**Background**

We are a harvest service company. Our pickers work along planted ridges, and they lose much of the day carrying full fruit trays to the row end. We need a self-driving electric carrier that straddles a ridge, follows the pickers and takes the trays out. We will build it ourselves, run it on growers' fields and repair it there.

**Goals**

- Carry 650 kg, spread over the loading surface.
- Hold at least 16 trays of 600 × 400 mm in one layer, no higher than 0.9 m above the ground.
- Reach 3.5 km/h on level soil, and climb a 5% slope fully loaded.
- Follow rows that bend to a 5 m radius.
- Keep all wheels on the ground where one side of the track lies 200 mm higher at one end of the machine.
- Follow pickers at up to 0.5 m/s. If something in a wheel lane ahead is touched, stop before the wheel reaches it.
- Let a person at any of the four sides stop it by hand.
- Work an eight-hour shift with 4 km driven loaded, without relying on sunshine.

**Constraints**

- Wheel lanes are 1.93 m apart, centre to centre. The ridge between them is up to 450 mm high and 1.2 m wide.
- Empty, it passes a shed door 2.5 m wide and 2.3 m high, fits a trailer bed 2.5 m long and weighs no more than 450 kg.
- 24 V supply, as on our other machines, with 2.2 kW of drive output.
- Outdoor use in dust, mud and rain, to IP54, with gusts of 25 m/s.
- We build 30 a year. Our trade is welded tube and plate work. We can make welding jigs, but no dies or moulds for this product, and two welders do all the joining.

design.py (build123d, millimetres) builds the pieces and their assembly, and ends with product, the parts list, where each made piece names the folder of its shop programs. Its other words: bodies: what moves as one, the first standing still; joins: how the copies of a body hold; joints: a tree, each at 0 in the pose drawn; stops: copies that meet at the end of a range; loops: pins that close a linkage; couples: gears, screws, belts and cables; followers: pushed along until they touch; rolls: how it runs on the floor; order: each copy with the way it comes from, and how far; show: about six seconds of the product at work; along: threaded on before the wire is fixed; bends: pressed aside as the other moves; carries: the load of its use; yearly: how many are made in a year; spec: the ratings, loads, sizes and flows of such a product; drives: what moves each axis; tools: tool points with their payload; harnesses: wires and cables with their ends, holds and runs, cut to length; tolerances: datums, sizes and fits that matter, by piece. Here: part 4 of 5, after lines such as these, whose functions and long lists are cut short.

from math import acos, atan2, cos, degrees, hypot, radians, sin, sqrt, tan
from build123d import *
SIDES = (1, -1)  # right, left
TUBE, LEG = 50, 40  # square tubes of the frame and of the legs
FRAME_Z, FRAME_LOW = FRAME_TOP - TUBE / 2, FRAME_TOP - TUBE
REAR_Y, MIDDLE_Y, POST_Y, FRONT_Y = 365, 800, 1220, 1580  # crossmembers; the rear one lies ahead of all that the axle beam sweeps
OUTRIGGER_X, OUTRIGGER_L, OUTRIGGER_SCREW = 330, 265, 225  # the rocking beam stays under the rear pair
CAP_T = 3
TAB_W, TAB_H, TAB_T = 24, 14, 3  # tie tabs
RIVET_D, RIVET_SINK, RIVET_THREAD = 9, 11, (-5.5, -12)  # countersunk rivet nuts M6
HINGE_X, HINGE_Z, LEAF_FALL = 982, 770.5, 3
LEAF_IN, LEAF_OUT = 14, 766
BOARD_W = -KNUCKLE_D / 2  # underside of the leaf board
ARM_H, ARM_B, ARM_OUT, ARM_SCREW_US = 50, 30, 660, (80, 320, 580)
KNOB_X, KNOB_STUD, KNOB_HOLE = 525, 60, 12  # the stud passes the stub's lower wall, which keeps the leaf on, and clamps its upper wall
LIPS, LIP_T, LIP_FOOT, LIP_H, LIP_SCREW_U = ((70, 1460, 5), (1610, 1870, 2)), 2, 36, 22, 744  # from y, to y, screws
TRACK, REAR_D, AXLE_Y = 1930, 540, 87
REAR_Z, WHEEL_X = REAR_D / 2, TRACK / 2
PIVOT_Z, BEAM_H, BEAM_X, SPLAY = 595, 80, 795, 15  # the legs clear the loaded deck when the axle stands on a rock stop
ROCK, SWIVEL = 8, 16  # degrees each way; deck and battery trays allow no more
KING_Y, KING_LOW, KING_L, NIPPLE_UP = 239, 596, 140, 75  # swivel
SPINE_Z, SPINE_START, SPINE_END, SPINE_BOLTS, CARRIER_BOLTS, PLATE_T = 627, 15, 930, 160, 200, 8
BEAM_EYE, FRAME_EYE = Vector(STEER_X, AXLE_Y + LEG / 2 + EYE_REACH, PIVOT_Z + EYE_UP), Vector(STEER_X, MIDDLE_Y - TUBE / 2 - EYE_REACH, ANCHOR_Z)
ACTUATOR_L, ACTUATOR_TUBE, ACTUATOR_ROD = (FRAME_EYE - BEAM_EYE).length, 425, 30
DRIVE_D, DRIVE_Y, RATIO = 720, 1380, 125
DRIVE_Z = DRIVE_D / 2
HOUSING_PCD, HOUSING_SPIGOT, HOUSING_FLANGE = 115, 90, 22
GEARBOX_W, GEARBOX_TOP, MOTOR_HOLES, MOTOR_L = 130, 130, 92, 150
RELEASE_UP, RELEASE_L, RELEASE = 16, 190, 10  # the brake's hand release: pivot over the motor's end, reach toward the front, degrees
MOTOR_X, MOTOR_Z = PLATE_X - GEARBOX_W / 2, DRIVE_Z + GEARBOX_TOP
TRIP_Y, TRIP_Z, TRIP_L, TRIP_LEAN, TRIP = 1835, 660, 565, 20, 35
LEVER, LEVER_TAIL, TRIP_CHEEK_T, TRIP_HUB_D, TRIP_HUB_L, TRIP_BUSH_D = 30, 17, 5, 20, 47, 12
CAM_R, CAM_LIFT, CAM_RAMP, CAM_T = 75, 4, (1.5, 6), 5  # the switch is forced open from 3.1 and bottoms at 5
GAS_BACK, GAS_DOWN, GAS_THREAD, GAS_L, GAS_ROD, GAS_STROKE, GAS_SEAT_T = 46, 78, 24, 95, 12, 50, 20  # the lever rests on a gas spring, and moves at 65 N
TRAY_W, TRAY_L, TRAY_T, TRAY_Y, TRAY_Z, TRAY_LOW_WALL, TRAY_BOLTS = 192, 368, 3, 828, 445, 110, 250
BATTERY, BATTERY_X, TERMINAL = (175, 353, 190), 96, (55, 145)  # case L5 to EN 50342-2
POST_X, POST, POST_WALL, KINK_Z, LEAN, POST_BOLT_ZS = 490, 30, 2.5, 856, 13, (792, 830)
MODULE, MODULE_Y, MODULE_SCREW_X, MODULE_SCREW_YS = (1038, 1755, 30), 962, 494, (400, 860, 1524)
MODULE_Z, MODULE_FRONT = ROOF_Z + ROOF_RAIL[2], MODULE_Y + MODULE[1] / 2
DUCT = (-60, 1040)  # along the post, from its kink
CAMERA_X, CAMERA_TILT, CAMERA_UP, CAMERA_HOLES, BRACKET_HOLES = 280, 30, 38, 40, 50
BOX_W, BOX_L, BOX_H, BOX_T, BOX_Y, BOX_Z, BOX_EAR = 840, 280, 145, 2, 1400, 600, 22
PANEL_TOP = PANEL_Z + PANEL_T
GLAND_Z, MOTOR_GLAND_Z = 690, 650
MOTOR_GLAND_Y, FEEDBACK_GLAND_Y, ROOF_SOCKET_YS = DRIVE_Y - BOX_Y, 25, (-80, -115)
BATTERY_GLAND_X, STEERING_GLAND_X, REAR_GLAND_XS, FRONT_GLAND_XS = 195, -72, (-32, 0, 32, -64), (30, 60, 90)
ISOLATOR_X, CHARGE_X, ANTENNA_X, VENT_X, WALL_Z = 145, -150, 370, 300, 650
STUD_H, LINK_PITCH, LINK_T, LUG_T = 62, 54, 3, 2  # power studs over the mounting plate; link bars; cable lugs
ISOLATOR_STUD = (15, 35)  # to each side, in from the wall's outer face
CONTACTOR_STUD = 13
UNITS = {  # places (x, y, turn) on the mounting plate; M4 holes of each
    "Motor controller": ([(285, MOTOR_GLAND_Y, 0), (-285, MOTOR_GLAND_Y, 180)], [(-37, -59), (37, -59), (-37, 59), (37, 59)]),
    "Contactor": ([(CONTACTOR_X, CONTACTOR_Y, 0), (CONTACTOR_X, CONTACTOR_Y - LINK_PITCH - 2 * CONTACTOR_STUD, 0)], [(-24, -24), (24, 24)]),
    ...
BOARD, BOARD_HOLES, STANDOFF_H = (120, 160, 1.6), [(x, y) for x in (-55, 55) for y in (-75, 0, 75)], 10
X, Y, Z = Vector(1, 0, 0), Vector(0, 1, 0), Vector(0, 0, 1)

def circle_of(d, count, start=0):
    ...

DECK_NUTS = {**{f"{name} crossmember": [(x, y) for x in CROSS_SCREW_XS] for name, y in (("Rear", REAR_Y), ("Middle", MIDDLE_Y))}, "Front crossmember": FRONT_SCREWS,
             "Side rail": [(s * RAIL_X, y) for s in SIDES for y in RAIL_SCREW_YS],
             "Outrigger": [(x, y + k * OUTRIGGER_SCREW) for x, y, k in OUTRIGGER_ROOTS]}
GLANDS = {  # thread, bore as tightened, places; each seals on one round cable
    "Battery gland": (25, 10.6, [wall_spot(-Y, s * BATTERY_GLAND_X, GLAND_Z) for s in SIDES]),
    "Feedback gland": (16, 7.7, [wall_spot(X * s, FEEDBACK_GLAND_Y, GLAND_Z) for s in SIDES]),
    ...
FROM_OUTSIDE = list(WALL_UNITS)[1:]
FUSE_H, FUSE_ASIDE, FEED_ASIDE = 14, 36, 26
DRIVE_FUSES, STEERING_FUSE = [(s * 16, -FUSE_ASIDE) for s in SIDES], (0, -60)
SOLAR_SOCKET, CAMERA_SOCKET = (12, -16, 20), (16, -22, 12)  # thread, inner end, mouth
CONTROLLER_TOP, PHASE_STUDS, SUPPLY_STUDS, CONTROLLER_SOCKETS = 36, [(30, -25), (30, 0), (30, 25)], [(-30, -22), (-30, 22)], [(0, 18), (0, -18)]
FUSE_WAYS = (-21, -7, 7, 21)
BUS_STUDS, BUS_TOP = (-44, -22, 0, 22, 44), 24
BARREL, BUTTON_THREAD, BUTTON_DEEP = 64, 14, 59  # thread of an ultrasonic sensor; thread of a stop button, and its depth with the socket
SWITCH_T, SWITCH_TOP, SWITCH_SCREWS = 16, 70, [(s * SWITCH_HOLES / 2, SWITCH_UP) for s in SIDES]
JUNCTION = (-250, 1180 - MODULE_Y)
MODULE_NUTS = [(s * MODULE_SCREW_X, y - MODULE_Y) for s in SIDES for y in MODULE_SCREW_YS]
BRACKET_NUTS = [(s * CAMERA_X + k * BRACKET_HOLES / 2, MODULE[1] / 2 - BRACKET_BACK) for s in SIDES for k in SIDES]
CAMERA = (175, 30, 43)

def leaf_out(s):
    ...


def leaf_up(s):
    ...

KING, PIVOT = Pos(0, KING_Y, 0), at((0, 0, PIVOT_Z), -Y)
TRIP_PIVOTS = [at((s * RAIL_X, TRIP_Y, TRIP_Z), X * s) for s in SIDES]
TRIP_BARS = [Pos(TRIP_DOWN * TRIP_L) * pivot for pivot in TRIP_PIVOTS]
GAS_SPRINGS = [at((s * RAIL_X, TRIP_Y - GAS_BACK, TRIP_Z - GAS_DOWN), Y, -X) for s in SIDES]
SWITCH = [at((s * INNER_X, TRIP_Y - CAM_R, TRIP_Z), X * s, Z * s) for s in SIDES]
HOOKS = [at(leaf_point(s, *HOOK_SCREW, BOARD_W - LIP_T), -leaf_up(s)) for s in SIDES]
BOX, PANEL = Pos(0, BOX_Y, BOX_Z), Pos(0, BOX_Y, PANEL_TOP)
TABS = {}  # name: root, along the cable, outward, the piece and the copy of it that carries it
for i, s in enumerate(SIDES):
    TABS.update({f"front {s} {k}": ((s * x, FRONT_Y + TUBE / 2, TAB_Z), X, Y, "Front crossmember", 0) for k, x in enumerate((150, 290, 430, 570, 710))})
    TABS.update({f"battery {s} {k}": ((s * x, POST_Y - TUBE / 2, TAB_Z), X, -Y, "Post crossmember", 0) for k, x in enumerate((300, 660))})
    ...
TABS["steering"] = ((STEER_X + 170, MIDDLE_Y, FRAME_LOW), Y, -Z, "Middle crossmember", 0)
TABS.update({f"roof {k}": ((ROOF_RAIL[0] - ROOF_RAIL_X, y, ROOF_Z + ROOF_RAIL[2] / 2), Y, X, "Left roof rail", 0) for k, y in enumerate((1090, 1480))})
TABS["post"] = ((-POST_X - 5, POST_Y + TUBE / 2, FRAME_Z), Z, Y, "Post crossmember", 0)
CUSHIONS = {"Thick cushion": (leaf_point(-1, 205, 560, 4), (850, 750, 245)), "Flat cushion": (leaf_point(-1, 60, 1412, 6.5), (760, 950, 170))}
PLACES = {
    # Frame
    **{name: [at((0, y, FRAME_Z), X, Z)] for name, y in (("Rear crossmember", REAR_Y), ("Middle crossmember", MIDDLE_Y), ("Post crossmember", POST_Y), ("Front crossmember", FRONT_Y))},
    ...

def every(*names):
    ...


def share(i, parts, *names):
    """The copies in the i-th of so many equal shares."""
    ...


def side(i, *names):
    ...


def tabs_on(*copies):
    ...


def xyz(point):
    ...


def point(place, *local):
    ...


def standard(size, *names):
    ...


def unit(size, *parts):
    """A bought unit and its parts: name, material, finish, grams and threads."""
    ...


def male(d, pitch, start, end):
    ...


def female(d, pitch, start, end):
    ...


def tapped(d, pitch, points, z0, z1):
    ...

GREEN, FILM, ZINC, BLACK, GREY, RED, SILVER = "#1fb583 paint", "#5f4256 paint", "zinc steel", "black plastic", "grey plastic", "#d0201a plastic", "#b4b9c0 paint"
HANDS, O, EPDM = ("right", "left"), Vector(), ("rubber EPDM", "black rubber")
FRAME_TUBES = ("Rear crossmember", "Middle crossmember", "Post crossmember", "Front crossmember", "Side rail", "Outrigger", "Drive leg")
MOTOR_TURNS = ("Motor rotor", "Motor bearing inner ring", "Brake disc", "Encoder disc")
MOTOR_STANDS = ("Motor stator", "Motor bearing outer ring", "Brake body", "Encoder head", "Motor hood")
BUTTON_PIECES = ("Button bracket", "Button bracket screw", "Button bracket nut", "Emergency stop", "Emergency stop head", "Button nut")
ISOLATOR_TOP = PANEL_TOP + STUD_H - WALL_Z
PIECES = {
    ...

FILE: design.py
    **standard("ISO4017 M8x45", "Post bolt"),
    **standard("ISO4017 M8x70", "Tray bolt"),
    **standard("ISO4017 M12x60", "Steering bolt"),
    **standard("ISO4017 M12x90", "Carrier bolt"),
    **standard("ISO4017 M16x30", "Pivot bolt, thread lock", "Hub bolt, thread lock"),
    **standard("ISO7040 M6", "Lip nut", "Hook nut", "Button bracket nut", "Hanger nut", "Plate nut"),
    **standard("ISO7040 M8", "Tray nut", "Hinge nut", "Lever nut", "Post nut"),
    **standard("ISO7040 M12", "Carrier nut", "Steering nut"),
    **standard("ISO7040 M20", "Stub nut"),
    **standard("ISO4035 M6", "Floor nut"),
    **standard("ISO4032 M8", "Stud nut"),
    **standard("CLINCH M6", "Clinch nut"),
    **standard("ISO7089 M20", "Stub washer"),
    **standard("DIN137 M6", "Wave washer"),
    **unit("deep groove ball bearing 6006-2RS, 30 x 55 x 13", ("Rear bearing inner ring", "bearing steel", "steel", 55), ("Rear bearing outer ring", "bearing steel", "steel", 65)),
    **unit("deep groove ball bearing 6207-2RS, 35 x 72 x 17", ("Drive bearing inner ring", "bearing steel", "steel", 90), ("Drive bearing outer ring", "bearing steel", "steel", 200)),
    **unit("hexagon weld nut M10, DIN 929, plain", ("Weld nut", "mild steel", GREEN, 10, female(10, 1.5, O, Z * 8))),
    **unit("knurled rivet nut M6, countersunk, for 1.5 to 4.5 mm",
           *[(f"{name} rivet nut", "steel", ZINC, 4, female(6, 1, *[Z * z for z in RIVET_THREAD])) for name in ("Deck", "Hanger", "Leaf", "Post")]),
    **unit("electric linear actuator 24 V 9 A, 3500 N, 25 mm/s, stroke 250, self-locking to 18 kN, ball eyes 12, CAN with position feedback, IP66",
           ("Actuator case", "aluminium", "black paint", 4100), ("Actuator rod", "stainless steel", "stainless steel", 1050), ("Eye ball", "stainless steel", "stainless steel", 40)),
    **unit("threaded gas spring M24 x 1.5, stroke 50, 450 N, with a locking patch",
           ("Gas spring body", "steel", ZINC, 200, male(GAS_THREAD, 1.5, O, Z * -GAS_L)), ("Gas spring rod", "hardened steel", "chrome", 70)),
    **unit("sealing washer M6, 11 across, 1 thick, steel with a nitrile lip", ("Stud seal", "steel", ZINC, 0.5)),
    **unit("spacer ring 6.4 x 10 x 4, stainless", ("Lid spacer", "stainless steel", "stainless steel", 1.5)),
    **unit("self-adhesive thermal pad 100 x 100 x 3.5, 3 W/mK", ("Thermal pad", "silicone rubber", "grey rubber", 100)),
    **unit("insulating cap for M8 terminals", ("Pole cap", *EPDM, 3)),
    **unit("push-on axle cap 20 mm, domed, steel", ("Axle cap", "spring steel", ZINC, 8)),
    **unit("flanged composite bush 10 x 12 x 9, flange 18", ("Trip bush", "mild steel strip with sintered bronze and PTFE lining", "tin-plated steel", 3.4)),
    **unit("straight grease nipple M6 x 1, zinc plated", ("Grease nipple", "steel", ZINC, 3, male(6, 1, O, Z * -4.5))),
    **unit("flanged plain bush 40 x 46 x 30, flange 52 x 3, oiled sintered bronze", ("Pivot bush", "sintered bronze", "bronze", 90)),
    **unit("rubber buffer 50 x 20 M10, one stud 20 mm, CR", ("Buffer plate", "steel", ZINC, 42, male(10, 1.5, O, Z * -20)), ("Rubber buffer", "rubber CR", "black rubber", 42)),
    **unit("bore circlip DIN 472 55 x 2, groove 58 x 2.15", ("Rear circlip", "spring steel", "blackened steel", 8)),
    **unit("bore circlip DIN 472 72 x 2.5, groove 75 x 2.65", ("Drive circlip", "spring steel", "blackened steel", 18)),
    **unit("grease cap 55 for trailer hubs", ("Hub cap", "steel", GREEN, 45)),
    **unit("rotary shaft seal 50 x 72 x 8, type AS, nbr", ("Shaft seal", "rubber NBR", "black rubber", 28)),
    **unit("rotary shaft seal 38 x 52 x 7, type AS, nbr", ("Rear seal", "rubber NBR", "black rubber", 12)),
    **unit("parallel key DIN6885 A 10 x 8 x 56, steel C45", ("Parallel key", "steel C45", "steel", 34)),
    **unit("wheel bolt M12 x 1.5 x 18, flat collar, 10.9", *[(name, "steel", ZINC, 48, male(12, 1.5, O, Z * -18)) for name in ("Rear wheel bolt", "Drive wheel bolt")]),
    **unit("shoulder screw 10 x 60, M8, ISO 7379, 12.9", *[(name, "alloy steel", ZINC, 51, male(8, 1.25, O, Z * -13)) for name in ("Hinge screw", "Lever screw")]),
    **unit("star knob 50, M10x60 stud with a locking patch, DIN 6336", ("Star knob", "PA6", BLACK, 25), ("Star knob stud", "steel", ZINC, 48, male(10, 1.5, O, Z * -KNOB_STUD))),
    **unit("pneumatic wheel 6.00-9, block tread, split steel rim 5 x 112, 750 kg", ("Rear rim", "steel", SILVER, 4200), ("Rear tyre", "rubber", "#38342f rubber", 7500)),
    **unit("pneumatic wheel 6.00-16, tractor lugs, steel disc rim 5 x 112, 560 kg", ("Drive rim", "steel", SILVER, 7800), ("Drive tyre", "rubber", "#2a2826 rubber", 9800)),

    **unit("bevel-helical gearbox 125:1, hollow output 35 H7 with two keyways, 560 N m, 900 N m peak", ("Gearbox output", "steel", "steel", 3800), ("Gearbox input", "steel", "steel", 200),
           ("Gearbox case", "aluminium", "grey paint", 6600, *tapped(10, 1.5, circle_of(HOUSING_PCD, 6), 0, -22),
            *[female(8, 1.25, (x, GEARBOX_TOP, z - GEARBOX_W / 2), (x, GEARBOX_TOP - 18, z - GEARBOX_W / 2)) for x, z in circle_of(MOTOR_HOLES * sqrt(2), 4, 45)])),
    **unit("brushless motor 24 V 1100 W, 3.5 N m at 3000 rpm, 8 N m peak, up to 3750 rpm, with Hall sensors, spring brake 6 N m with lockable hand release, and encoder 1024 lines, IP65",
           ("Motor stator", "aluminium", "black paint", 3400), ("Motor rotor", "steel", "steel", 2000), ("Motor bearing inner ring", "bearing steel", "steel", 35),
           ("Motor bearing outer ring", "bearing steel", "steel", 75), ("Brake body", "steel", ZINC, 850), ("Brake disc", "steel", "steel", 120), ("Brake lever", "steel", "yellow paint", 130),
           ("Encoder head", "PA6", BLACK, 30), ("Encoder disc", "aluminium", "aluminium", 5), ("Motor hood", "aluminium", "black paint", 200)),
    **unit("safety limit switch with roller plunger, 2 NC, 24 V 3 A, IP67", ("Trip switch", "zinc", "yellow paint", 110, *tapped(4, 0.7, SWITCH_SCREWS, 0, SWITCH_T)),
           ("Switch plunger", "stainless steel", "stainless steel", 15)),
    **unit("LiFePO4 battery 12.8 V 100 Ah with BMS and thermistor, case L5, M8 poles, IP65",
           ("Battery", "ASA", "#33363a plastic", 11000, *tapped(8, 1.25, [(TERMINAL[0], s * TERMINAL[1]) for s in SIDES], BATTERY[2] + 3, BATTERY[2] - 11))),
    **unit("sealed battery pole fuse 125 A 58 V on its holder, M8, IP66", ("Main fuse", "PA6", RED, 70)),
    **unit("cube fuse 40 A 58 V on its holder, M8", ("Feed fuse", "PA6", RED, 70)),
    **unit("cube fuse 40 A 58 V on a holder with a feed stud, M8, 250 A", ("Input fuse", "PA6", RED, 95)),
    **unit("fuse holder for an M8 stud, with two cube fuses 60 A and a blade fuse 15 A, 58 V", ("Drive fuses", "PA6", RED, 150)),
    **unit("aluminium-housed resistor 22 ohm, with leads", ("Precharge resistor", "aluminium", "anodised aluminium", 35)),
    **unit("lashing strap 25 mm with cam buckle", ("Battery strap", "webbing", "black fabric", 70)),
    **unit("rubber grommet for a 16 mm hole, 16 x 12, 3 mm panel", ("Grommet", *EPDM, 1)),
    **unit("framed solar panel 375 W 34 V, 1755 x 1038 x 30, with M6 rivet nuts", ("Solar laminate", "glass", "#161d33 paint", 16300),
           ("Module frame", "aluminium", "anodised aluminium", 3200, *tapped(6, 1, MODULE_NUTS + BRACKET_NUTS, 0, 14))),
    **unit("stereo camera, baseline 120, USB-C, 5 V 2 W, IP66", ("Stereo camera", "aluminium", "black paint", 230, *tapped(4, 0.7, [(s * CAMERA_HOLES / 2, 0) for s in SIDES], 0, 10))),
    **unit("rubber buffer mount 25 x 20 M6, two studs 18 mm", ("Mount rubber", "rubber CR", "black rubber", 10), *[(name, "steel", ZINC, 11, male(6, 1, O, Z * -18)) for name in ("Mount foot", "Mount head")]),
    **unit("brushless motor controller 24 V, 60 A, 120 A peak, CAN, brake output", ("Motor controller", "aluminium", "black paint", 480)),
    **unit("sealed contactor 24 V coil 2 W, 150 A, with a mirror contact", ("Contactor", "PA6", BLACK, 350, *[male(8, 1.25, (0, s * CONTACTOR_STUD, STUD_H), (0, s * CONTACTOR_STUD, STUD_H + 16)) for s in SIDES])),
    **unit("MPPT solar charge controller 24 V 15 A", ("Charge controller", "ABS", "#1b66b0 plastic", 500)),
    **unit("fuse block with two feeds, one for blade fuses 5 A and 5 A, one for 20 A and 20 A", ("Fuse block", "PA6", BLACK, 110)),
    **unit("bus bar 150 A with five M6 studs", ("Minus bus", "PA6", BLACK, 130)),
    **unit("fanless vision computer 24 V 25 W, CAN, two USB-C", ("Vision computer", "aluminium", "dark grey paint", 650)),
    **unit("radio receiver 868 MHz 24 V 2 W, CAN, two stop contacts and two hold-to-run contacts", ("Radio receiver", "ABS", GREY, 140)),
    **unit("board standoff M3, 10 high, male and female, nickel-plated brass", ("Standoff", "brass", "nickel", 2, male(3, 0.5, O, Z * -6), female(3, 0.5, Z * STANDOFF_H, Z * 3))),
    **unit("battery isolator switch 48 V 150 A, IP67", ("Isolator key", "PA6", RED, 8), ("Isolator gasket", *EPDM, 1),
           ("Isolator", "PA6", BLACK, 190, male(22, 1.5, O, Z * 22),
            *[male(8, 1.25, (s * ISOLATOR_STUD[0], ISOLATOR_TOP, BOX_T - ISOLATOR_STUD[1]), (s * ISOLATOR_STUD[0], ISOLATOR_TOP + 16, BOX_T - ISOLATOR_STUD[1])) for s in SIDES])),
    **unit("charging socket with cap, two poles, 30 V 25 A, M22, IP67", ("Charging socket", "PA6", BLACK, 25, male(22, 1.5, O, Z * -14)), ("Charging socket gasket", *EPDM, 1)),
    **unit("bulkhead antenna 868 MHz, M16, SMA", ("Antenna", "TPU", BLACK, 30, male(16, 1.5, O, Z * -9)), ("Antenna gasket", *EPDM, 0.5)),
    **unit("vent plug with a membrane, M16 x 1.5, IP68", ("Vent plug", "PA6", BLACK, 6, male(16, 1.5, O, Z * -9)), ("Vent plug gasket", *EPDM, 0.5)),
    **unit("solar panel socket MC4, M12, 30 A, IP68", ("Solar socket", "PA6", BLACK, 10, male(12, 1.5, O, Z * -9)), ("Solar socket gasket", *EPDM, 0.5)),
    **unit("bulkhead coupler USB-C, M16, IP67", ("Camera socket", "PA6", BLACK, 12, male(16, 1.5, O, Z * -9)), ("Camera socket gasket", *EPDM, 0.5)),
    **{name: unit(f"dome cable gland M{d} x 1.5 with an insert for {bore:g} mm, nylon, IP68", (name, "PA6", BLACK, {16: 8, 25: 22}[d], male(d, 1.5, O, Z * -8)))[name]
       for name, (d, bore, _) in GLANDS.items()},
    **unit("lock nut M12 x 1.5, nylon", ("Solar socket nut", "PA6", BLACK, 1, female(12, 1.5, O, Z * 5))),
    **unit("lock nut M16 x 1.5, nylon", *[(name, "PA6", BLACK, 1, female(16, 1.5, O, Z * 5)) for name in ("Small gland nut", "Antenna nut", "Vent plug nut", "Camera socket nut")]),
    **unit("lock nut M18 x 1, nylon", *[(name, "PA6", BLACK, 1, female(18, 1, O, Z * 4)) for name in ("Sensor outer nut", "Sensor inner nut")]),
    **unit("lock nut M22 x 1.5, nylon", *[(name, "PA6", BLACK, 2, female(22, 1.5, O, Z * 5)) for name in ("Isolator nut", "Charging socket nut")]),
    **unit("fixing ring M22 x 1.5, 29 across", ("Button nut", "PA6", BLACK, 2, female(22, 1.5, O, Z * 6))),
    **unit("lock nut M25 x 1.5, nylon", ("Large gland nut", "PA6", BLACK, 3, female(25, 1.5, O, Z * 6))),
    **unit("ultrasonic sensor M18, 24 V 0.6 W, 0 to 10 V, M12 socket, IP67", ("Ultrasonic sensor", "PBT", BLACK, 30, male(18, 1, Z * 12, Z * -BARREL))),
    **unit("emergency stop button 22 mm, 2 NC, 24 V 2 A, M12 socket, IP67", ("Emergency stop", "PA6", "yellow plastic", 45, male(22, 1.5, O, Z * -BUTTON_THREAD)),
           ("Emergency stop head", "PA6", RED, 12)),
    **unit("radio handset 868 MHz with two joysticks, hold-to-run buttons, emergency stop and NiMH battery", ("Handset base", "ASA", "#f2a516 plastic", 350), ("Handset battery", "ASA", BLACK, 100),
           ("Handset top", "ASA", BLACK, 450), ("Handset stop", "PA6", RED, 12)),
    **unit("floor cushion 850 x 750", ("Thick cushion", "fabric", "#ee3b24 fabric", 2800)),
    **unit("floor cushion 950 x 760", ("Flat cushion", "fabric", "#ee3b24 fabric", 2200)),
    **unit("wooden fruit tray 600 x 400 with strawberries", ("Fruit tray", "spruce", "spruce", 800), ("Berries", "fruit", "#cf3a2c plastic", 4000)),
}
for name in ("Thick cushion", "Flat cushion", "Fruit tray", "Berries"):
    PIECES[name]["prop"] = True
for name in ("Rear circlip", "Drive circlip", "Grommet", "Battery strap"):
    PIECES[name]["flexible"] = True

BODIES = {
    "frame": every("Rear crossmember"),
    "swivel": every("Swivel arm", "Kingpin", "Swivel upright", "Pivot pin", "Rock stop", "Pivot washer", "Pivot bolt, thread lock", "Buffer plate", "Rubber buffer"),
    "rear axle": every("Rear beam", "Pivot sleeve", "Rock lug", "Rear leg", "Leg cap", "Axle plate", "Stub axle", "Rear bearing inner ring", "Bearing spacer", "Stub washer", "Stub nut")
    + share(1, 2, "Pivot bush", "Steering lug", "Eye ball", "Steering bolt", "Steering nut"),
    "actuator": every("Actuator case"),
    "actuator rod": every("Actuator rod"),
    "thick cushion": every("Thick cushion"),
    "flat cushion": every("Flat cushion"),
}
for i, hand in enumerate(HANDS):
    BODIES[f"{hand} rear wheel"] = side(i, "Rear hub", "Rear bearing outer ring", "Rear circlip", "Rear seal", "Hub cap", "Rear rim", "Rear tyre", "Rear wheel bolt")
    BODIES[f"{hand} drive wheel"] = side(i, "Drive shaft", "Drive bearing inner ring", "Parallel key", "Gearbox output", "Drive hub", "Hub washer", "Hub bolt, thread lock", "Drive rim",
                                         "Drive tyre", "Drive wheel bolt")
    BODIES[f"{hand} rotor"] = side(i, *MOTOR_TURNS, "Gearbox input")
    BODIES[f"{hand} brake release"] = side(i, "Brake lever")
    BODIES[f"{hand} trip bar"] = side(i, "Trip lever", "Trip cam", "Trip hub", "Trip bush", "Trip bar", "Axle cap")
    BODIES[f"{hand} trip roller"] = side(i, "Trip roller")
    BODIES[f"{hand} gas spring"] = side(i, "Gas spring rod")
    BODIES[f"{hand} plunger"] = side(i, "Switch plunger")
    BODIES[f"{hand} hook"] = side(i, "Leaf hook")
    BODIES[f"{hand} leaf"] = (side(i, "Leaf arm", "Arm cap", "Hinge knuckle", "Leaf stringer", "Long lip", "Short lip", "Leaf rivet nut", "Leaf screw", "Lip nut", "Hook screw", "Wave washer", "Hook nut")
                              + every(f"{hand.title()} leaf board") + share(i, 4, *BUTTON_PIECES) + tabs_on(*side(i, "Leaf arm")))


def join(how, many, few):
    """Joins each of the many copies to the one of the few that it belongs to."""
    many, few = (every(c) if isinstance(c, str) else c for c in (many, few))
    return [[copy, few[k * len(few) // len(many)], how] for k, copy in enumerate(many)]


WELDS = [  # MAG welds, made in jigs before the powder coat. Pins and stub axles are welded all round on both faces of their plates, before those join anything else.
    *[("Side rail", name) for name in FRAME_TUBES[:4]], (every("Outrigger")[:2], "Rear crossmember"), (every("Outrigger")[2:], "Front crossmember"),
    ("Deck rib", "Rear crossmember"), ("Tube cap", every("Outrigger", "Spine")), ("Drive leg", "Side rail"), ("Brace", "Side rail"), ("Brace", every("Drive leg")[1::2]), ("Drive leg", "Drive plate"),
    ("Trip cheek", every("Outrigger")[2:4]), ("Trip cheek", "Spring seat"), (every("Spine hanger", "Steering anchor"), "Middle crossmember"), ("Hanger foot", "Spine hanger"),
    ("Post spigot", "Post crossmember"), (every("Weld nut")[::2], "Rear crossmember"), (every("Weld nut")[1::2], "Front crossmember"),
    (every("Sensor tab")[::2], every("Trip cheek")[1::2]), (every("Sensor tab")[1::2], every("Outrigger")[:2]), ("Tie tab", [every(name)[k] for *_, name, k in TABS.values()]),
    ("Carrier sleeve", every("Rear crossmember", "Spine")), ("Tray sleeve", "Side rail"), *[(every("Spine", "Kingpin stay"), name) for name in ("Kingpin tube", "Carrier plate")],
    (every("Kingpin", "Swivel upright", "Rock stop"), "Swivel arm"), ("Pivot pin", "Swivel upright"), ("Steering lug", every("Steering anchor", "Rear beam")),
    (every("Pivot sleeve", "Rock lug", "Rear leg"), "Rear beam"), ("Leg cap", "Rear leg"), ("Stub axle", "Axle plate"), ("Axle plate", "Rear leg"),
    *[(name, "Trip lever") for name in ("Trip bar", "Trip cam", "Trip hub")], *[(name, "Hinge stub") for name in ("Stub cap", "Stub pad", "Hinge cheek")],
    ("Arm cap", "Leaf arm"), ("Hinge knuckle", "Leaf arm"), ("Leaf stringer", every("Leaf arm")[::2]), ("Leaf stringer", every("Leaf arm")[1::2]),
    ("Post foot", "Post"), (every("Right roof rail", "Left roof rail"), "Post"), ("Cable duct", side(1, "Post")),
]
PRESS_FITS = [("Pivot bush", every("Kingpin tube", "Pivot sleeve")), *[(name, "Rear hub") for name in ("Rear bearing outer ring", "Rear seal", "Hub cap")],
              ("Drive bearing inner ring", "Drive shaft"), ("Drive hub", "Drive shaft"), ("Shaft seal", "Bearing housing"), ("Clinch nut", "Control box"),
              ("Trip bush", "Trip hub"), ("Axle cap", "Trip bar"), ("Pole cap", every("Pole screw", "Main fuse"))]
deck_nuts = iter(every("Deck rivet nut"))
RIVETED = [
    *[([next(deck_nuts) for _ in points], name) for name, points in DECK_NUTS.items()], ("Hanger rivet nut", every("Post crossmember", "Front crossmember")), ("Post rivet nut", "Post"),
    *[(side(i, "Leaf rivet nut"), [arm for arm in side(i, "Leaf arm") for _ in ARM_SCREW_US] + side(i, "Leaf stringer")) for i in (0, 1)]]
JOINS = ([j for how, pairs in (("weld", WELDS), ("press", PRESS_FITS), ("crimp", RIVETED)) for pair in pairs for j in join(how, *pair)]
         + join("glue", "Lid gasket", "Box lid") + join("glue", "Thermal pad", "Control box")
         + join("tie", "Battery strap", "Battery") + join("tie", "Battery strap", "Battery tray")  # a cam buckle draws it round battery, tray and brace
         + join("rests", every("Handset base", "Fruit tray"), "Rear deck board") + join("rests", "Fruit tray", "Deck hatch"))


def hinge(name, parent, origin, axis, **words):
    return {"name": name, "type": "hinge", "on": parent, "moves": name, "at": xyz(origin), "axis": xyz(axis), **words}


def slide(name, parent, origin, axis, travel, **words):
    return {**hinge(name, parent, origin, axis, range=[0, travel], **words), "type": "slide"}


LIP_TOP = (LEAF_OUT + 2 * LIP_T, BOARD_W + LIP_T + LIP_H)
FOLD = round(LEAF_FALL + degrees(acos((POST_X + POST / 2 - HINGE_X) / hypot(*LIP_TOP)) - atan2(*LIP_TOP[::-1])), 2)  # the lip meets the post
OUTRIGGER_TIP = (FRONT_Y + TUBE / 2 + OUTRIGGER_L + CAP_T - TRIP_Y, FRAME_LOW + 1 - TRIP_Z)
TRIP_UP = round(degrees(atan2(*OUTRIGGER_TIP[::-1]) + acos(LEVER / 2 / hypot(*OUTRIGGER_TIP))) - TRIP_LEAN, 2)  # the lifted lever meets its outrigger
# The actuator steers and holds the rear axle, forward and in reverse, and the electronic differential follows its position. Turns under 4.5 m of radius are skidded or shunted.
# The controller keeps the summed pull of both drives under 2.8 kN, which puts 6 kN on the actuator if one rear wheel is blocked. The ground rocks the axle.
STROKE = [round(((KING * Rot(0, 0, angle) * Pos(BEAM_EYE - KING.position)).position - FRAME_EYE).length - ACTUATOR_L) for angle in (-SWIVEL, SWIVEL)]
JOINTS = [hinge("swivel", "frame", (0, KING_Y, SPINE_Z), Z),  # the ends of the actuator's stroke stop it
          hinge("rear axle", "swivel", (0, AXLE_Y, PIVOT_Z), Y, range=[-ROCK, ROCK], holds_by="load"),
          {**hinge("actuator", "frame", FRAME_EYE, (BEAM_EYE - FRAME_EYE) / ACTUATOR_L), "type": "ball"},
          {**hinge("actuator rod", "actuator", FRAME_EYE, (BEAM_EYE - FRAME_EYE) / ACTUATOR_L, range=STROKE), "type": "slide"},
          *[slide(name.lower(), "frame", middle, Z, 850, loose=True) for name, (middle, _) in CUSHIONS.items()]]
STOPS, COUPLES, FOLLOWERS = [], [], []
DRIVES = [{"joint": "actuator rod", "by": every("Actuator case", "Actuator rod"), "rated": 3500, "peak": 3500, "speed": 25, "brake": True}]
for i, (hand, s) in enumerate(zip(HANDS, SIDES)):
    JOINTS += [hinge(f"{hand} rear wheel", "rear axle", (s * WHEEL_X, AXLE_Y, REAR_Z), X),
               hinge(f"{hand} drive wheel", "frame", (s * WHEEL_X, DRIVE_Y, DRIVE_Z), X),
               hinge(f"{hand} rotor", "frame", (s * MOTOR_X, DRIVE_Y, MOTOR_Z), Z),
               hinge(f"{hand} brake release", "frame", (s * MOTOR_X, DRIVE_Y, MOTOR_Z + MOTOR_L + RELEASE_UP), X, range=[0, RELEASE], holds_by=side(i, "Brake body", "Brake lever")),
               hinge(f"{hand} trip bar", "frame", TRIP_PIVOTS[i].position, -X, range=[-TRIP_UP, TRIP], holds_by="load"),
               hinge(f"{hand} trip roller", f"{hand} trip bar", TRIP_BARS[i].position, X),
               slide(f"{hand} gas spring", "frame", GAS_SPRINGS[i].position, -Y, GAS_STROKE),
               slide(f"{hand} plunger", "frame", point(SWITCH[i], 0, 0, SWITCH_T / 2), -Y, CAM_LIFT + 1),
               hinge(f"{hand} leaf", "frame", (s * HINGE_X, REAR_Y, HINGE_Z), -Y * s, range=[0, FOLD]),
               hinge(f"{hand} hook", f"{hand} leaf", HOOKS[i].position, leaf_up(s) * s, holds_by=side(i, "Wave washer", "Leaf hook"))]
    STOPS += [{"joint": "rear axle", "at": s * ROCK, "between": side(i, "Rock lug", "Rock stop")},
              {"joint": f"{hand} trip bar", "at": TRIP, "between": side(i, "Trip lever", "Spring seat")},
              {"joint": f"{hand} trip bar", "at": -TRIP_UP, "between": side(i, "Trip lever") + every("Tube cap")[2 + i:3 + i]},
              {"joint": f"{hand} leaf", "at": 0, "between": share(2 * i, 4, "Arm cap", "Stub cap")},
              {"joint": f"{hand} leaf", "at": FOLD, "between": side(i, "Long lip", "Post")}]
    COUPLES.append({"follows": f"{hand} rotor", "drive": f"{hand} drive wheel", "ratio": s * RATIO, "between": side(i, "Gearbox input", "Gearbox output"), "unit": True})  # three stages
    FOLLOWERS += [{"joint": f"{hand} plunger", "between": side(i, "Switch plunger", "Trip cam"), "toward": -1},
                  {"joint": f"{hand} gas spring", "between": side(i, "Gas spring rod", "Trip lever"), "toward": -1}]
    DRIVES.append({"joint": f"{hand} drive wheel", "by": side(i, "Motor stator", "Motor rotor"), "rated": 370, "peak": 850, "speed": 180, "brake": True})


def put(copies, way=None, travel=100):
    return {"put": copies, **({"from": xyz(way), "travel": travel} if way else {})}


def group(name, steps, way, travel):
    return [{"group": name, "steps": steps}, put([f"@{name}"], way, travel)]


def along_axis(copies, travel=60):
    """Screws, nuts and the like, each from the way that it faces."""
    ways = {}
    for copy in copies:
        name, k = copy.rsplit("-", 1)
        ways.setdefault(tuple(xyz(Plane(PLACES[name][int(k) - 1]).z_dir)), []).append(copy)
    return [put(alike, way, travel) for way, alike in ways.items()]


def fasten(*names, i=None, travel=60):
    return [step for name in names for step in along_axis(every(name) if i is None else side(i, name), travel)]


def weld_tabs(*copies):
    ways = {tab: tuple(xyz(out)) for tab, (_, _, out, *_) in zip(every("Tie tab"), TABS.values()) if tab in tabs_on(*copies)}
    return [put([tab for tab in ways if ways[tab] == way], way, 30) for way in dict.fromkeys(ways.values())]


def fit_button(k):
    bracket = share(k, 4, "Button bracket")
    button = [put(bracket), *along_axis(share(k, 4, *BUTTON_PIECES[3:5]), 80), *along_axis(share(k, 4, "Button nut"))]
    return group(f"stop button {k + 1}", button, -Z, 30) + [step for name in BUTTON_PIECES[1:3] for step in along_axis(share(k, 4, name), 30)]


def bearing(name, k):
    return [f"{name} bearing {ring} ring-{k + 1}" for ring in ("inner", "outer")]


# Each weldment is drilled for its rivet nuts and coated after its last weld, before anything bought goes on it.
ORDER = [  # the frame
    put(every("Rear crossmember")), put(every("Side rail"), Z), put(every("Middle crossmember", "Post crossmember", "Front crossmember"), Z), put(every("Outrigger", "Deck rib"), Z),
    *along_axis(every("Tube cap")[:-1]), put(every("Drive leg", "Spine hanger", "Steering anchor", "Weld nut", "Trip cheek"), -Z), put(every("Brace", "Hanger foot", "Drive plate"), -Z, 300),
    put(every("Spring seat"), -Z, 150), put(side(0, "Steering lug"), -Y), put(every("Post spigot", "Sensor tab"), Z), *weld_tabs(*every(*FRAME_TUBES)),
    *along_axis(every("Carrier sleeve")[:2] + every("Tray sleeve")), *fasten("Deck rivet nut", "Hanger rivet nut"),
    *group("carrier", [put(every("Kingpin tube")), put(every("Spine"), Y), put(every("Kingpin stay"), Y), put(every("Carrier plate"), Z), put(every("Tube cap")[-1:], Y),
                       *along_axis(every("Carrier sleeve")[2:]), *along_axis(share(0, 2, "Pivot bush")), *fasten("Grease nipple")], -Z, 250),
    *fasten("Carrier bolt", travel=100), *fasten("Carrier nut"),
    {"group": "pivot", "steps": [put(every("Swivel upright")), put(every("Pivot pin"), -Y)]},
    *group("swivel", [put(every("Swivel arm")), put(every("Kingpin"), Z), put(["@pivot"], Z), put(every("Rock stop"), Z), put(every("Buffer plate", "Rubber buffer"), Z)], -Z, 250),
    *[{"group": f"{hand} stub axle", "steps": [put(side(i, "Axle plate")), *fasten("Stub axle", i=i)]} for i, hand in enumerate(HANDS)],
    *group("rear axle", [put(every("Rear beam")), put(every("Pivot sleeve", "Rock lug", "Rear leg") + side(1, "Steering lug"), Y), put(every("Leg cap"), Z),
                         *[put([f"@{hand} stub axle"], X * s) for hand, s in zip(HANDS, SIDES)], *along_axis(share(1, 2, "Pivot bush"))], -Y, 200),
    *fasten("Pivot washer", "Pivot bolt, thread lock"), put(every("Actuator case", "Actuator rod", "Eye ball"), -X), *fasten("Steering bolt", "Steering nut", travel=70),
]
for i, (hand, s) in enumerate(zip(HANDS, SIDES)):
    out = X * s
    ORDER += [  # the wheels, drives, trip bars and batteries
        *group(f"{hand} rear hub", [put(side(i, "Rear hub")), put(bearing("Rear", 2 * i), out), put(side(i, "Bearing spacer"), out), put(bearing("Rear", 2 * i + 1), out),
                                    put(side(i, "Rear circlip"), out), put(side(i, "Rear seal"), -out)], out, 150),
        *fasten("Stub washer", "Stub nut", "Hub cap", i=i), put(side(i, "Rear rim", "Rear tyre"), out, 200), *fasten("Rear wheel bolt", i=i, travel=120),
        {"group": f"{hand} shaft", "steps": [put(side(i, "Drive shaft")), put(bearing("Drive", 2 * i), -out, 150), put(bearing("Drive", 2 * i + 1), out), *fasten("Parallel key", i=i)]},
        *group(f"{hand} cartridge", [put(side(i, "Bearing housing")), put([f"@{hand} shaft"], out, 260), put(side(i, "Drive circlip"), out), put(side(i, "Shaft seal"), out)], out, 200),
        *group(f"{hand} gearmotor", [put(side(i, "Gearbox case", "Gearbox output", "Gearbox input")), put(side(i, *MOTOR_STANDS, *MOTOR_TURNS, "Brake lever"), Z),
                                     *fasten("Motor screw, thread lock", i=i, travel=220)], -out, 150),
        *fasten("Housing screw, thread lock", i=i, travel=220), *fasten("Drive hub", "Hub washer", "Hub bolt, thread lock", i=i, travel=100),
        put(side(i, "Drive cover"), -out, 150), *fasten("Cover screw, thread lock", i=i),
        *group(f"{hand} trip bar", [put(side(i, "Trip lever")), put(side(i, "Trip bar", "Trip hub"), out), put(side(i, "Trip cam"), -out), *fasten("Trip bush", i=i),
                                    put(side(i, "Trip roller"), out, 220), *fasten("Axle cap", i=i)], Y, 150),
        *fasten("Lever screw", "Lever nut", i=i, travel=80), put(side(i, "Gas spring body", "Gas spring rod"), -Y),
        put(side(i, "Trip switch", "Switch plunger"), -Y, 60), *fasten("Switch screw, thread lock", i=i),
        put(side(i, "Drive rim", "Drive tyre"), out, 200), *fasten("Drive wheel bolt", i=i),
        put(side(i, "Battery tray"), out), *fasten("Tray bolt", "Tray nut", "Grommet", i=i, travel=80),
        {"put": side(i, "Battery"), "path": [xyz(Z * TRAY_LOW_WALL), xyz(out * 250)]}, {"put": side(i, "Battery strap"), "in_place": "threaded"},
    ]
ORDER += [  # the control box, the sensors and the roof
    {"group": "mounting plate", "steps": [put(every("Mounting plate")), put(every(*UNITS, "Standoff"), Z), *fasten("Unit screw, nylon patch", "Control board", "Board screw, nylon patch", travel=100)]},
    *group("control box", [put(every("Control box")), *fasten("Clinch nut", travel=20), put(every("Stud seal"), -Z), put(every("Mount foot", "Mount rubber", "Mount head"), -Z),
                           put(every("Floor nut", "Thermal pad"), Z, 160), put(["@mounting plate"], Z, 160), put(every("Plate nut"), Z, 160),
                           {"put": every("Isolator", "Isolator gasket"), "path": [[0, -23, 0], [0, 0, 150]]},
                           *fasten("Isolator nut", "Isolator key", *GLANDS), *[step for name in FROM_OUTSIDE for step in along_axis(every(name, f"{name} gasket"))],
                           *fasten(*[f"{name} nut" for name in FROM_OUTSIDE], "Small gland nut", "Large gland nut", travel=25),
                           *fasten("Link bar", "Input fuse", "Feed fuse", "Drive fuses", "Stud nut", travel=100), put(every("Box hanger"), -Z, 170), *fasten("Hanger nut")], -Z, 300),
    *fasten("Hanger screw, thread lock", travel=160), *fasten("Ultrasonic sensor", "Sensor outer nut", travel=80),
    *along_axis(every("Sensor inner nut")[::2]), *along_axis(every("Sensor inner nut")[1::2], 25),
    *group("right post", [put(side(0, "Post")), put(side(0, "Post foot"), -Z), put(every("Right roof rail"), Z)], Z, 120),
    *group("left post", [put(side(1, "Post")), put(side(1, "Post foot"), -Z), put(every("Left roof rail"), Z), put(every("Cable duct"), Y), *weld_tabs(*every("Left roof rail"))], Z, 120),
    *fasten("Post bolt", "Post nut", "Post rivet nut"), put(every("Right gusset", "Left gusset"), -Y), *fasten("Gusset screw, thread lock"),
    *group("module", [put(every("Module frame", "Solar laminate")), *fasten("Camera bracket", "Bracket screw, thread lock", "Stereo camera"), *fasten("Camera screw, thread lock", travel=20)], Z, 100),
    *fasten("Module screw, thread lock", "Main fuse", "Pole screw", travel=250),
]
for i, (hand, s) in enumerate(zip(HANDS, SIDES)):
    arms = side(i, "Leaf arm")
    for k in (2 * i, 2 * i + 1):  # the leaves
        ORDER += group(f"hinge stub {k + 1}", [put(share(k, 4, "Hinge stub")), put(share(k, 4, "Stub cap"), X * s), put(share(k, 4, "Hinge cheek"), Z),
                                               put(share(k, 4, "Stub pad"), -Z)], X * s, 450)
    ORDER += [put(side(i, "Star knob", "Star knob stud"), -Z, 60),
              *group(f"{hand} leaf", [put(arms[:1]), put(side(i, "Leaf stringer"), Y), put(arms[1:], Y), *fasten("Arm cap", i=i), put(side(i, "Hinge knuckle"), Z), *weld_tabs(*arms),
                                      *fasten("Leaf rivet nut", i=i), put(every(f"{hand.title()} leaf board"), Z), put(side(i, "Long lip", "Short lip"), leaf_out(s)),
                                      *fasten("Leaf screw", "Lip nut", "Hook screw", i=i), put(side(i, "Leaf hook"), -leaf_up(s)), *fasten("Wave washer", "Hook nut", i=i), *fit_button(i)], X * s, 100),
              *fasten("Hinge screw", "Hinge nut", i=i, travel=80)]
ORDER += [  # the cables are laid, and the box and the deck are closed
    *fasten("Pole cap", travel=20), *group("lid", [put(every("Box lid")), put(every("Lid gasket"), -Z), put(every("Lid spacer"), -Z)], Z, 100), *fasten("Lid screw"),
    *group("rear deck", [put(every("Rear deck board")), *fit_button(2)], -Y, 1300), *group("front deck", [put(every("Front deck board")), *fit_button(3)], Y, 700),
    put(every("Deck hatch"), Z), *fasten("Deck screw"),
    put(every("Flat cushion"), Z), put(every("Thick cushion", "Fruit tray", "Berries", "Handset base", "Handset battery", "Handset top", "Handset stop"), Z, 50),
]

# Supply rails. Power wires have silicone insulation, and each bears more than the fuse ahead of it.
#   BAT, 25.6 V, 100 A and 225 A for seconds, 35 mm2: two batteries in series, each with a 125 A pole fuse; isolator (MAIN), both contactors (DRIVE), the drive fuses
#   DRIVE_R and DRIVE_L, 60 A fuses, 16 mm2: a controller each; STEER, 15 A fuse, 2.5 mm2: the steering actuator, commanded over CAN
#   PRECHARGE: contactor A closes first and fills the controllers' capacitors through 22 ohm, rated 50 W; B closes once they report 90% of the battery's voltage
#   FEED and CHARGE_FEED, 40 A fuses at the studs, 10 mm2: the fuse block, behind and ahead of the isolator
#   CHARGE and SOLAR, 29.2 V, 20 A fuses: charging socket and charge controller, which takes 11 A from the module (PV)
#   PC, 5 A fuse: the vision computer, which feeds both cameras
#   +24V, 2 A: fuse block, control board, relays, contactor coils, receiver and the controllers' logic; SENSOR_24V and STOP_24V branch off with 0.5 A each
# Each controller feeds its motor through the Motor harness, and the brake, Hall sensors and encoder through the Feedback harness. It tries its brake at each start.
# Four stop buttons, two trip switches and the receiver open both stop channels; then the relays, the contactors and the brakes drop out.
# Reverse and full speed need the handset. Its side buttons, while held, close two contacts of the receiver across the trip switches, to back off at a crawl.
STOP_CHAIN = {"J2": (26, 68), "J3": (13, 68), "J4": (-13, 68), "J5": (-26, 68), "J19": (0, 68), "J6": (0, -68), "J7": (50, 44)}  # right leaf, both trip switches, left leaf, front, rear, receiver
CAN = ["CAN_H", "CAN_L"]
RECEIVER = ["STOP_A1", "STOP_A3", "CAN_H", "+24V", "GND", "CAN_L", "STOP_B1", "STOP_B3"]
BOARD_SOCKETS = {  # place on the board, nets from pin 1 on
    "J1": (-50, 20, ["BOARD_IN", "GND"]),
    **{ref: (*place, [f"STOP_{channel}{n}" if n else "STOP_24V" for channel in "AB" for n in (k, k + 1)] + RECEIVER * (ref == "J7")) for k, (ref, place) in enumerate(STOP_CHAIN.items())},
    **{f"J{8 + k}": (*place, ["SENSOR_24V", "GND", f"SONAR{k + 1}"]) for k, place in enumerate([(41, 68), (22, -68), (-41, 68), (-22, -68)])},
    "J12": (50, 20, ["COIL_A", "GND", "PILOTS_OFF", "FIRST_OFF"]),
    "J13": (50, -45, ["COIL_B", "GND", "FIRST_OFF", "RELAYS_OFF"]),
    "J14": (50, -20, ["+24V", "COIL_B", *CAN]),
    "J15": (-50, -20, ["+24V", "COIL_B", *CAN]),
    "J16": (-50, 45, [*CAN, "GND"]),
    "J18": (-39, -68, [*CAN, "GND"]),
}
# Rows x ways of the Micro-Fit 3.0 housings that key the CAN leads against those of coils, stop switches and sensors; ways without a net stay empty
CAN_HOUSINGS = {"J14": "1x4", "J15": "1x4", "J16": "2x3", "J18": "2x3"}
COLOURS = ("brown", "white", "blue", "black", "grey", "pink", "green", "yellow", "red", "violet", "grey-pink", "red-blue")
FEEDBACK = ("5V", "0V", "A", "B", "HALL1", "HALL2", "HALL3", "TEMP", "BRAKE+", "BRAKE-")
CUT_LENGTHS = {  # the free lengths of each harness, run by run
    "Battery plus": [440, 363, 160, 230],
    "Battery minus": [480, 363, 160, 106],
    "Battery link": [410, 273, 263, 263, 263, 273, 375],
    "Fuse feed": [305],
    "Charge feed": [410],
    "Precharge in": [110],
    "Precharge out": [105],
    "Solar plus": [230],
    "Solar minus": [140],
    "Charge plus": [57],
    "Charge minus": [85],
    "Board supply": [65, 75, 120],
    "Coil A": [70],
    "Coil B": [65],
    "Computer supply": [135, 75],
    "Computer bus": [305],
    "Receiver": [370],
    "Antenna": [55],
    "Rear right": [110, 500, 110, 485, 442, 285, 260],
    "Rear left": [110, 485, 442, 260],
    "Front stop": [110, 275],
    "Steering": [215, 210, 530, 36, 530, 115, 195, 215],
    "Roof": [260, 595, 455, 393, 220, 1298, 170, 155, 235, 225],
    "Module PV+": [285],
    "Module PV-": [305],
    "Camera link 1": [135],
    "Camera link 2": [175],
    "Right drive plus": [130],
    "Right drive minus": [480],
    "Right logic": [340],
    "Right motor": [275, 103],
    "Right feedback": [240, 175],
    "Right front": [115, 190, 120, 160, 125, 135, 142, 142, 142, 142, 180, 150, 165, 345, 285, 290],
    "Left drive plus": [380],
    "Left drive minus": [66],
    "Left logic": [335],
    "Left motor": [275, 103],
    "Left feedback": [240, 175],
    "Left front": [115, 190, 120, 160, 125, 135, 142, 142, 142, 142, 180, 150, 165, 345, 285, 290],
}


def way_of(place, local):
    return point(place, *local) - place.position


def end_on(name, k, by, where, out, **words):
    """A cable's end on a copy, in the coordinates of its piece."""
    place = PLACES[name][k]
    ways = {word: xyz(way_of(place, words.pop(word))) for word in ("row", "exit") if word in words}
    return {"on": every(name)[k], "by": by, "at": xyz(point(place, *where)), "out": xyz(way_of(place, out)), **ways, **words}


def header(ref):
    return {"board": "Control board-1", "ref": ref, "fitted_in_place": True, "keyed": f"by its length and the sleeve marked {ref}"}


def tie(name, d):
    root, along, out, *_ = TABS[name]
    return {"tie": every("Tie tab")[list(TABS).index(name)], "at": xyz(Vector(root) + out * (TAB_H + d / 2 + 0.3)), "along": xyz(along)}


def gland(kind, k):
    place = PLACES[f"{kind} gland"][k]
    return {"by": f"{kind} gland-{k + 1}", "at": xyz(point(place, 0, 0, 8)), "along": xyz(way_of(place, Z))}


def in_box(x, y, z):
    """Over the middle of the mounting plate."""
    return xyz(point(PANEL, x, y, z))


def harness(name, ends, holds, runs, after="Pole screw-4", **conductors):
    lengths, laid = iter(CUT_LENGTHS.get(name, ())), []
    for run in runs:
        run = run if isinstance(run, dict) else {"via": run}
        *stops, last = run["via"]
        laid.append({**run, "via": [item for stop in stops for item in ([stop, next(lengths, 0)] if isinstance(stop, str) else [stop])] + [last]})
    return {"name": name, "after": after, "ends": ends, "holds": holds, "runs": laid, **conductors}


def single(name, net, size, amps, a, b, *via, holds=None):
    return harness(name, {"a": a, "b": b}, holds or {}, [["a", *via, "b"]], wires=[[net, "a.1", "b.1", size, amps]])


def board_cable(ref, to, pins=None, kind="sensor cable PUR", amps=0.1):
    nets = BOARD_SOCKETS[ref][2]
    return {"kind": f"{len(nets)}x{0.34 if len(nets) < 8 else 0.25} {kind}", "from": ref, "to": to,
            "cores": [[net, str(k + 1), str(pin), COLOURS[pin - 1], amps] for k, (net, pin) in enumerate(zip(nets, pins or range(1, 13)))]}


def sonar_end(k):
    return end_on("Ultrasonic sensor", k, "M12 4", (0, 0, -BARREL - 6), -Z)


def button_end(k, **words):
    return end_on("Emergency stop", k, "M12 4", (0, 0, -BUTTON_DEEP), -Z, **words)


def minus_pole_end(k):
    return end_on("Battery", k, "ring M8", (TERMINAL[0], -TERMINAL[1], BATTERY[2] + 3), -X, row=Z)


def stud_fuse_end(name, k, out=-X):
    return end_on(name, k, "ring M8", (-FUSE_ASIDE, 0, FUSE_H), out, row=Z)


def drive_fuse_end(k, out):
    return end_on("Drive fuses", 0, "ring M8", (*DRIVE_FUSES[k], FUSE_H), out, row=Z)


def bus_end(k, out):
    return end_on("Minus bus", 0, "ring M6", (0, BUS_STUDS[k], BUS_TOP), out, row=Z)


def fuse_end(k):
    return end_on("Fuse block", 0, "spade 6.3", (FUSE_WAYS[k], 26, 22), Z)


def charger_end(x, **words):
    return end_on("Charge controller", 0, "ferrule", (x, 0, 55), Z, **words)


def supply_end(i, plus):
    return end_on("Motor controller", i, "ring M6", (*SUPPLY_STUDS[(i + 1 + plus) % 2], CONTROLLER_TOP), -X, row=Z)


SONAR_PINS = (1, 3, 4)  # to IEC 60947-5-2
PV_WIRES = (("PV+", "4 mm2 red flex"), ("PV-", "4 mm2 black flex"))
USB_CABLE, EITHER = {"kind": "USB cable", "d": 4.5, "amps": 0.4}, "either camera works in either socket"
GROMMETS = [xyz(point(place, 0, 0, -1)) for place in PLACES["Grommet"]]
UNDER_BRACES = [xyz(point(place, 0, 0, -LEG - 20)) for place in PLACES["Grommet"][1:3]]
HARNESSES = [
    single("Battery plus", "BAT", "35 mm2 red silicone", 100, stud_fuse_end("Main fuse", 0),
           end_on("Input fuse", 0, "ring M8", (0, FEED_ASIDE, LUG_T), Y, row=Z, fitted_in_place=True),
           GROMMETS[0], "t1", "t0", "g", in_box(178, -40, 66), holds={"t1": tie("battery 1 1", 10), "t0": tie("battery 1 0", 10), "g": gland("Battery", 0)}),
    single("Battery minus", "GND", "35 mm2 black silicone", 100, minus_pole_end(1), {**bus_end(0, -Y), "fitted_in_place": True},
           GROMMETS[3], "t1", "t0", "g", holds={"t1": tie("battery -1 1", 10), "t0": tie("battery -1 0", 10), "g": gland("Battery", 1)}),
    single("Battery link", "MID", "35 mm2 blue silicone", 100, minus_pole_end(0), {**stud_fuse_end("Main fuse", 1), "fitted_in_place": True},
           GROMMETS[1], UNDER_BRACES[0], "r2", "r1", "r0", "l0", "l1", "l2", UNDER_BRACES[1], GROMMETS[2],
           holds={f"{hand[0]}{k}": tie(f"link {s} {k}", 10) for hand, s in zip(HANDS, SIDES) for k in range(3)}),
    single("Fuse feed", "FEED", "10 mm2 red silicone", 10, stud_fuse_end("Feed fuse", 0, (-0.6, -0.8, 0)), end_on("Fuse block", 0, "ferrule", (-14, -26, 22), Z),
           in_box(0, 25, 88), in_box(-120, 32, 92)),
    single("Charge feed", "CHARGE_FEED", "10 mm2 red silicone", 30, stud_fuse_end("Input fuse", 0, Y), end_on("Fuse block", 0, "ferrule", (14, -26, 22), Z),
           in_box(150, 22, 100), in_box(0, 10, 92)),
    single("Precharge in", "PRECHARGE", "1.5 mm2 red silicone", 1.2, end_on("Precharge resistor", 0, "lead", (0, 25, 10), Y),
           end_on("Contactor", 1, "ring M8", (0, CONTACTOR_STUD, STUD_H + LINK_T), (0.6, 0.8, 0), row=Z)),
    single("Precharge out", "DRIVE_R", "1.5 mm2 red silicone", 1.2, end_on("Precharge resistor", 0, "lead", (0, -25, 10), -Y), drive_fuse_end(0, (0.9, -0.4, 0))),
    single("Solar plus", "SOLAR", "4 mm2 red flex", 15, charger_end(30), fuse_end(3), in_box(-95, 0, 115)),
    single("Solar minus", "GND", "4 mm2 black flex", 15, charger_end(10), bus_end(1, X), in_box(-140, -40, 85)),

    single("Charge plus", "CHARGE", "4 mm2 red flex", 15, end_on("Charging socket", 0, "ferrule", (4, 0, -26), -Z), fuse_end(2), in_box(-136, 90, 52)),
    single("Charge minus", "GND", "4 mm2 black flex", 15, end_on("Charging socket", 0, "ferrule", (-4, 0, -26), -Z), bus_end(4, (0.5, 0.9, 0))),
    harness("Board supply", {"J1": header("J1"), "fuse": fuse_end(1), "bus": bus_end(3, X)}, {"y": {"at": in_box(-95, 38, 58), "along": xyz(X)}},
            [["J1", "y"], ["y", "fuse"], ["y", in_box(-160, 34, 48), "bus"]], wires=[["BOARD_IN", "J1.1", "fuse.1", "0.75 mm2 red", 1], ["GND", "J1.2", "bus.1", "0.75 mm2 black", 1]]),
    *[harness(f"Coil {channel}", {ref: header(ref), "coil": end_on("Contactor", k, "lead", (-27, 0, 42), -X, row=Y, pitch=3)}, {}, [[ref, "coil"]],
              wires=[[net, f"{ref}.{n + 1}", f"coil.{n + 1}", f"AWG22 {colour}", 0.1] for n, (net, colour) in enumerate(zip(BOARD_SOCKETS[ref][2], ("red", "black", "white", "grey")))])
      for k, (channel, ref) in enumerate(zip("AB", ("J12", "J13")))],
    harness("Computer supply", {"pc": end_on("Vision computer", 0, "Micro-Fit 2x1", (57, -14, 28), X, row=Y, keyed="by its length"), "fuse": fuse_end(0), "bus": bus_end(4, (-0.3, 0.95, 0))}, {},
            [["pc", in_box(-185, 74, 58), "fuse"], ["pc", "bus"]], wires=[["PC", "pc.1", "fuse.1", "0.75 mm2 red", 1], ["GND", "pc.2", "bus.1", "0.75 mm2 black", 1]]),
    harness("Computer bus", {"J16": header("J16"), "pc": end_on("Vision computer", 0, "Micro-Fit 1x3", (57, 8, 28), X, row=Y)}, {}, [["J16", in_box(-90, 75, 95), in_box(-190, 98, 85), "pc"]],
            cables=[board_cable("J16", "pc", kind="twisted pair cable")]),
    harness("Receiver", {"J7": header("J7"), "radio": end_on("Radio receiver", 0, "Micro-Fit 2x6", (-18, 0, 30), Z, row=Y)}, {}, [["J7", in_box(95, 52, 120), in_box(235, 78, 120), "radio"]],
            cables=[board_cable("J7", "radio", kind="twisted pair cable")]),
    harness("Antenna", {"radio": end_on("Radio receiver", 0, "SMA", (35, -10, 18), X), "aerial": end_on("Antenna", 0, "SMA", (0, 0, -16), -Z)}, {}, [["radio", "aerial"]],
            cables=[{"kind": "coax RG178", "d": 1.8, "from": "radio", "to": "aerial"}]),
    harness("Rear right", {"J6": header("J6"), "J9": header("J9"), "stop": button_end(2, after="Deck hatch-1"), "sonar": sonar_end(1)},
            {"t": tie("rear 1", 9), "tail": tie("tail 1", 9), "g1": gland("Sensor", 7), "g2": gland("Sensor", 8)},
            [["J6", "g1", "t"], ["J9", "g2", "t"], ["t", "tail"], ["tail", "stop"], ["tail", "sonar"]], cables=[board_cable("J6", "stop"), board_cable("J9", "sonar", SONAR_PINS)]),
    harness("Rear left", {"J11": header("J11"), "sonar": sonar_end(3)}, {"t": tie("rear -1", 5), "tail": tie("tail -1", 5), "g": gland("Sensor", 6)}, [["J11", "g", "t", "tail", "sonar"]],
            cables=[board_cable("J11", "sonar", SONAR_PINS)]),
    harness("Front stop", {"J19": header("J19"), "stop": button_end(3, after="Deck hatch-1")}, {"g": gland("Sensor", 10)}, [["J19", "g", [20, 1665, 690], "stop"]], cables=[board_cable("J19", "stop")]),
    harness("Steering", {"J18": header("J18"), "strip": {"by": "strip", "at": in_box(STEERING_GLAND_X, -112, MOTOR_GLAND_Z - PANEL_TOP), "along": xyz(Y)},
                         "fuse": end_on("Drive fuses", 0, "spade 6.3", (-20, STEERING_FUSE[1], 4), -X, fitted_in_place=True), "bus": {**bus_end(2, (0.85, -0.5, 0)), "fitted_in_place": True},
                         **{name: end_on("Actuator case", 0, "lead", (38, y, 70), X) for name, y in (("power", -25), ("signal", -5))}},
            {"t": tie("steering", 11), "g1": gland("Steering", 0), "g2": gland("Sensor", 9)},
            [["power", "t"], ["signal", "t"], ["t", "g1", "strip"], ["t", "g2", "J18"], ["strip", in_box(-40, -95, 35), in_box(40, -110, 40), "fuse"], ["strip", in_box(-80, -30, 35), "bus"]],
            wires=[["STEER", "strip.1", "fuse.1", "2.5 mm2 brown", 9], ["GND", "strip.2", "bus.1", "2.5 mm2 blue", 9]],
            cables=[{"kind": "2x2.5 cable", "from": "power", "to": "strip", "cores": [["STEER", "1", "1", "brown", 9], ["GND", "2", "2", "blue", 9]]},
                    board_cable("J18", "signal", kind="twisted pair cable")]),
    # The roof's cables end in sealed plugs outside the box, below which they hang in a drip loop
    harness("Roof", {"module": end_on("Solar laminate", 0, "lead", (JUNCTION[0] - 35, JUNCTION[1], 10), -X, row=Y, pitch=12),
                     **{f"pv{i}": end_on("Solar socket", i, "MC4", (0, 0, SOLAR_SOCKET[2]), Z, fitted_in_place=True, keyed="one is male and one female") for i in (0, 1)},
                     **{f"camera{i}": end_on("Stereo camera", i, "USB-C", (CAMERA[0] / 2, 0, 14), X, row=Z) for i in (0, 1)},
                     **{f"usb{i}": end_on("Camera socket", i, "USB-C", (0, 0, CAMERA_SOCKET[2]), Z, row=X, keyed=EITHER) for i in (0, 1)}},
            {"clip": {"by": "tape", "on": "Solar laminate-1", "at": [0, MODULE_FRONT - 110, MODULE_Z + MODULE[2] - 8.5], "along": xyz(X)}, "r1": tie("roof 1", 8), "r0": tie("roof 0", 11),
             "foot": tie("post", 11)},
            [["camera0", [100, MODULE_FRONT - 18, MODULE_Z - 8], "clip", "r1"], ["camera1", [-445, MODULE_FRONT - 18, MODULE_Z - 8], "r1"], ["r1", "r0"], ["module", "r0"],
             {"via": ["r0", *[xyz(point(PLACES["Cable duct"][0], 0, 0, z)) for z in DUCT[::-1]], "foot"], "cover": "braid", "in": "Cable duct-1"},
             *[["foot", [-535, BOX_Y + y - 10, z - 20], f"{name}{i}"] for name, z in (("pv", GLAND_Z), ("usb", WALL_Z)) for i, y in enumerate(ROOF_SOCKET_YS)]],
            wires=[[net, f"module.{i + 1}", f"pv{i}.1", size, 11] for i, (net, size) in enumerate(PV_WIRES)],
            cables=[{**USB_CABLE, "from": f"camera{i}", "to": f"usb{i}"} for i in (0, 1)]),
    *[single(f"Module {net}", net, size, 11, end_on("Solar socket", i, "ferrule", (0, 0, SOLAR_SOCKET[1]), -Z), charger_end(-28 + 14 * i), in_box(-205, ROOF_SOCKET_YS[i] + 5, 115))
      for i, (net, size) in enumerate(PV_WIRES)],
    *[harness(f"Camera link {i + 1}", {"wall": end_on("Camera socket", i, "USB-C", (0, 0, CAMERA_SOCKET[1]), -Z, row=X, keyed=EITHER),
                                       "pc": end_on("Vision computer", 0, "USB-C", (-44 + 20 * i, -38, 16), -Y, row=X, keyed=EITHER)},
              {}, [["wall", in_box(-358 + 18 * i, -45, 18), "pc"]], cables=[{**USB_CABLE, "from": "wall", "to": "pc"}]) for i in (0, 1)],
]
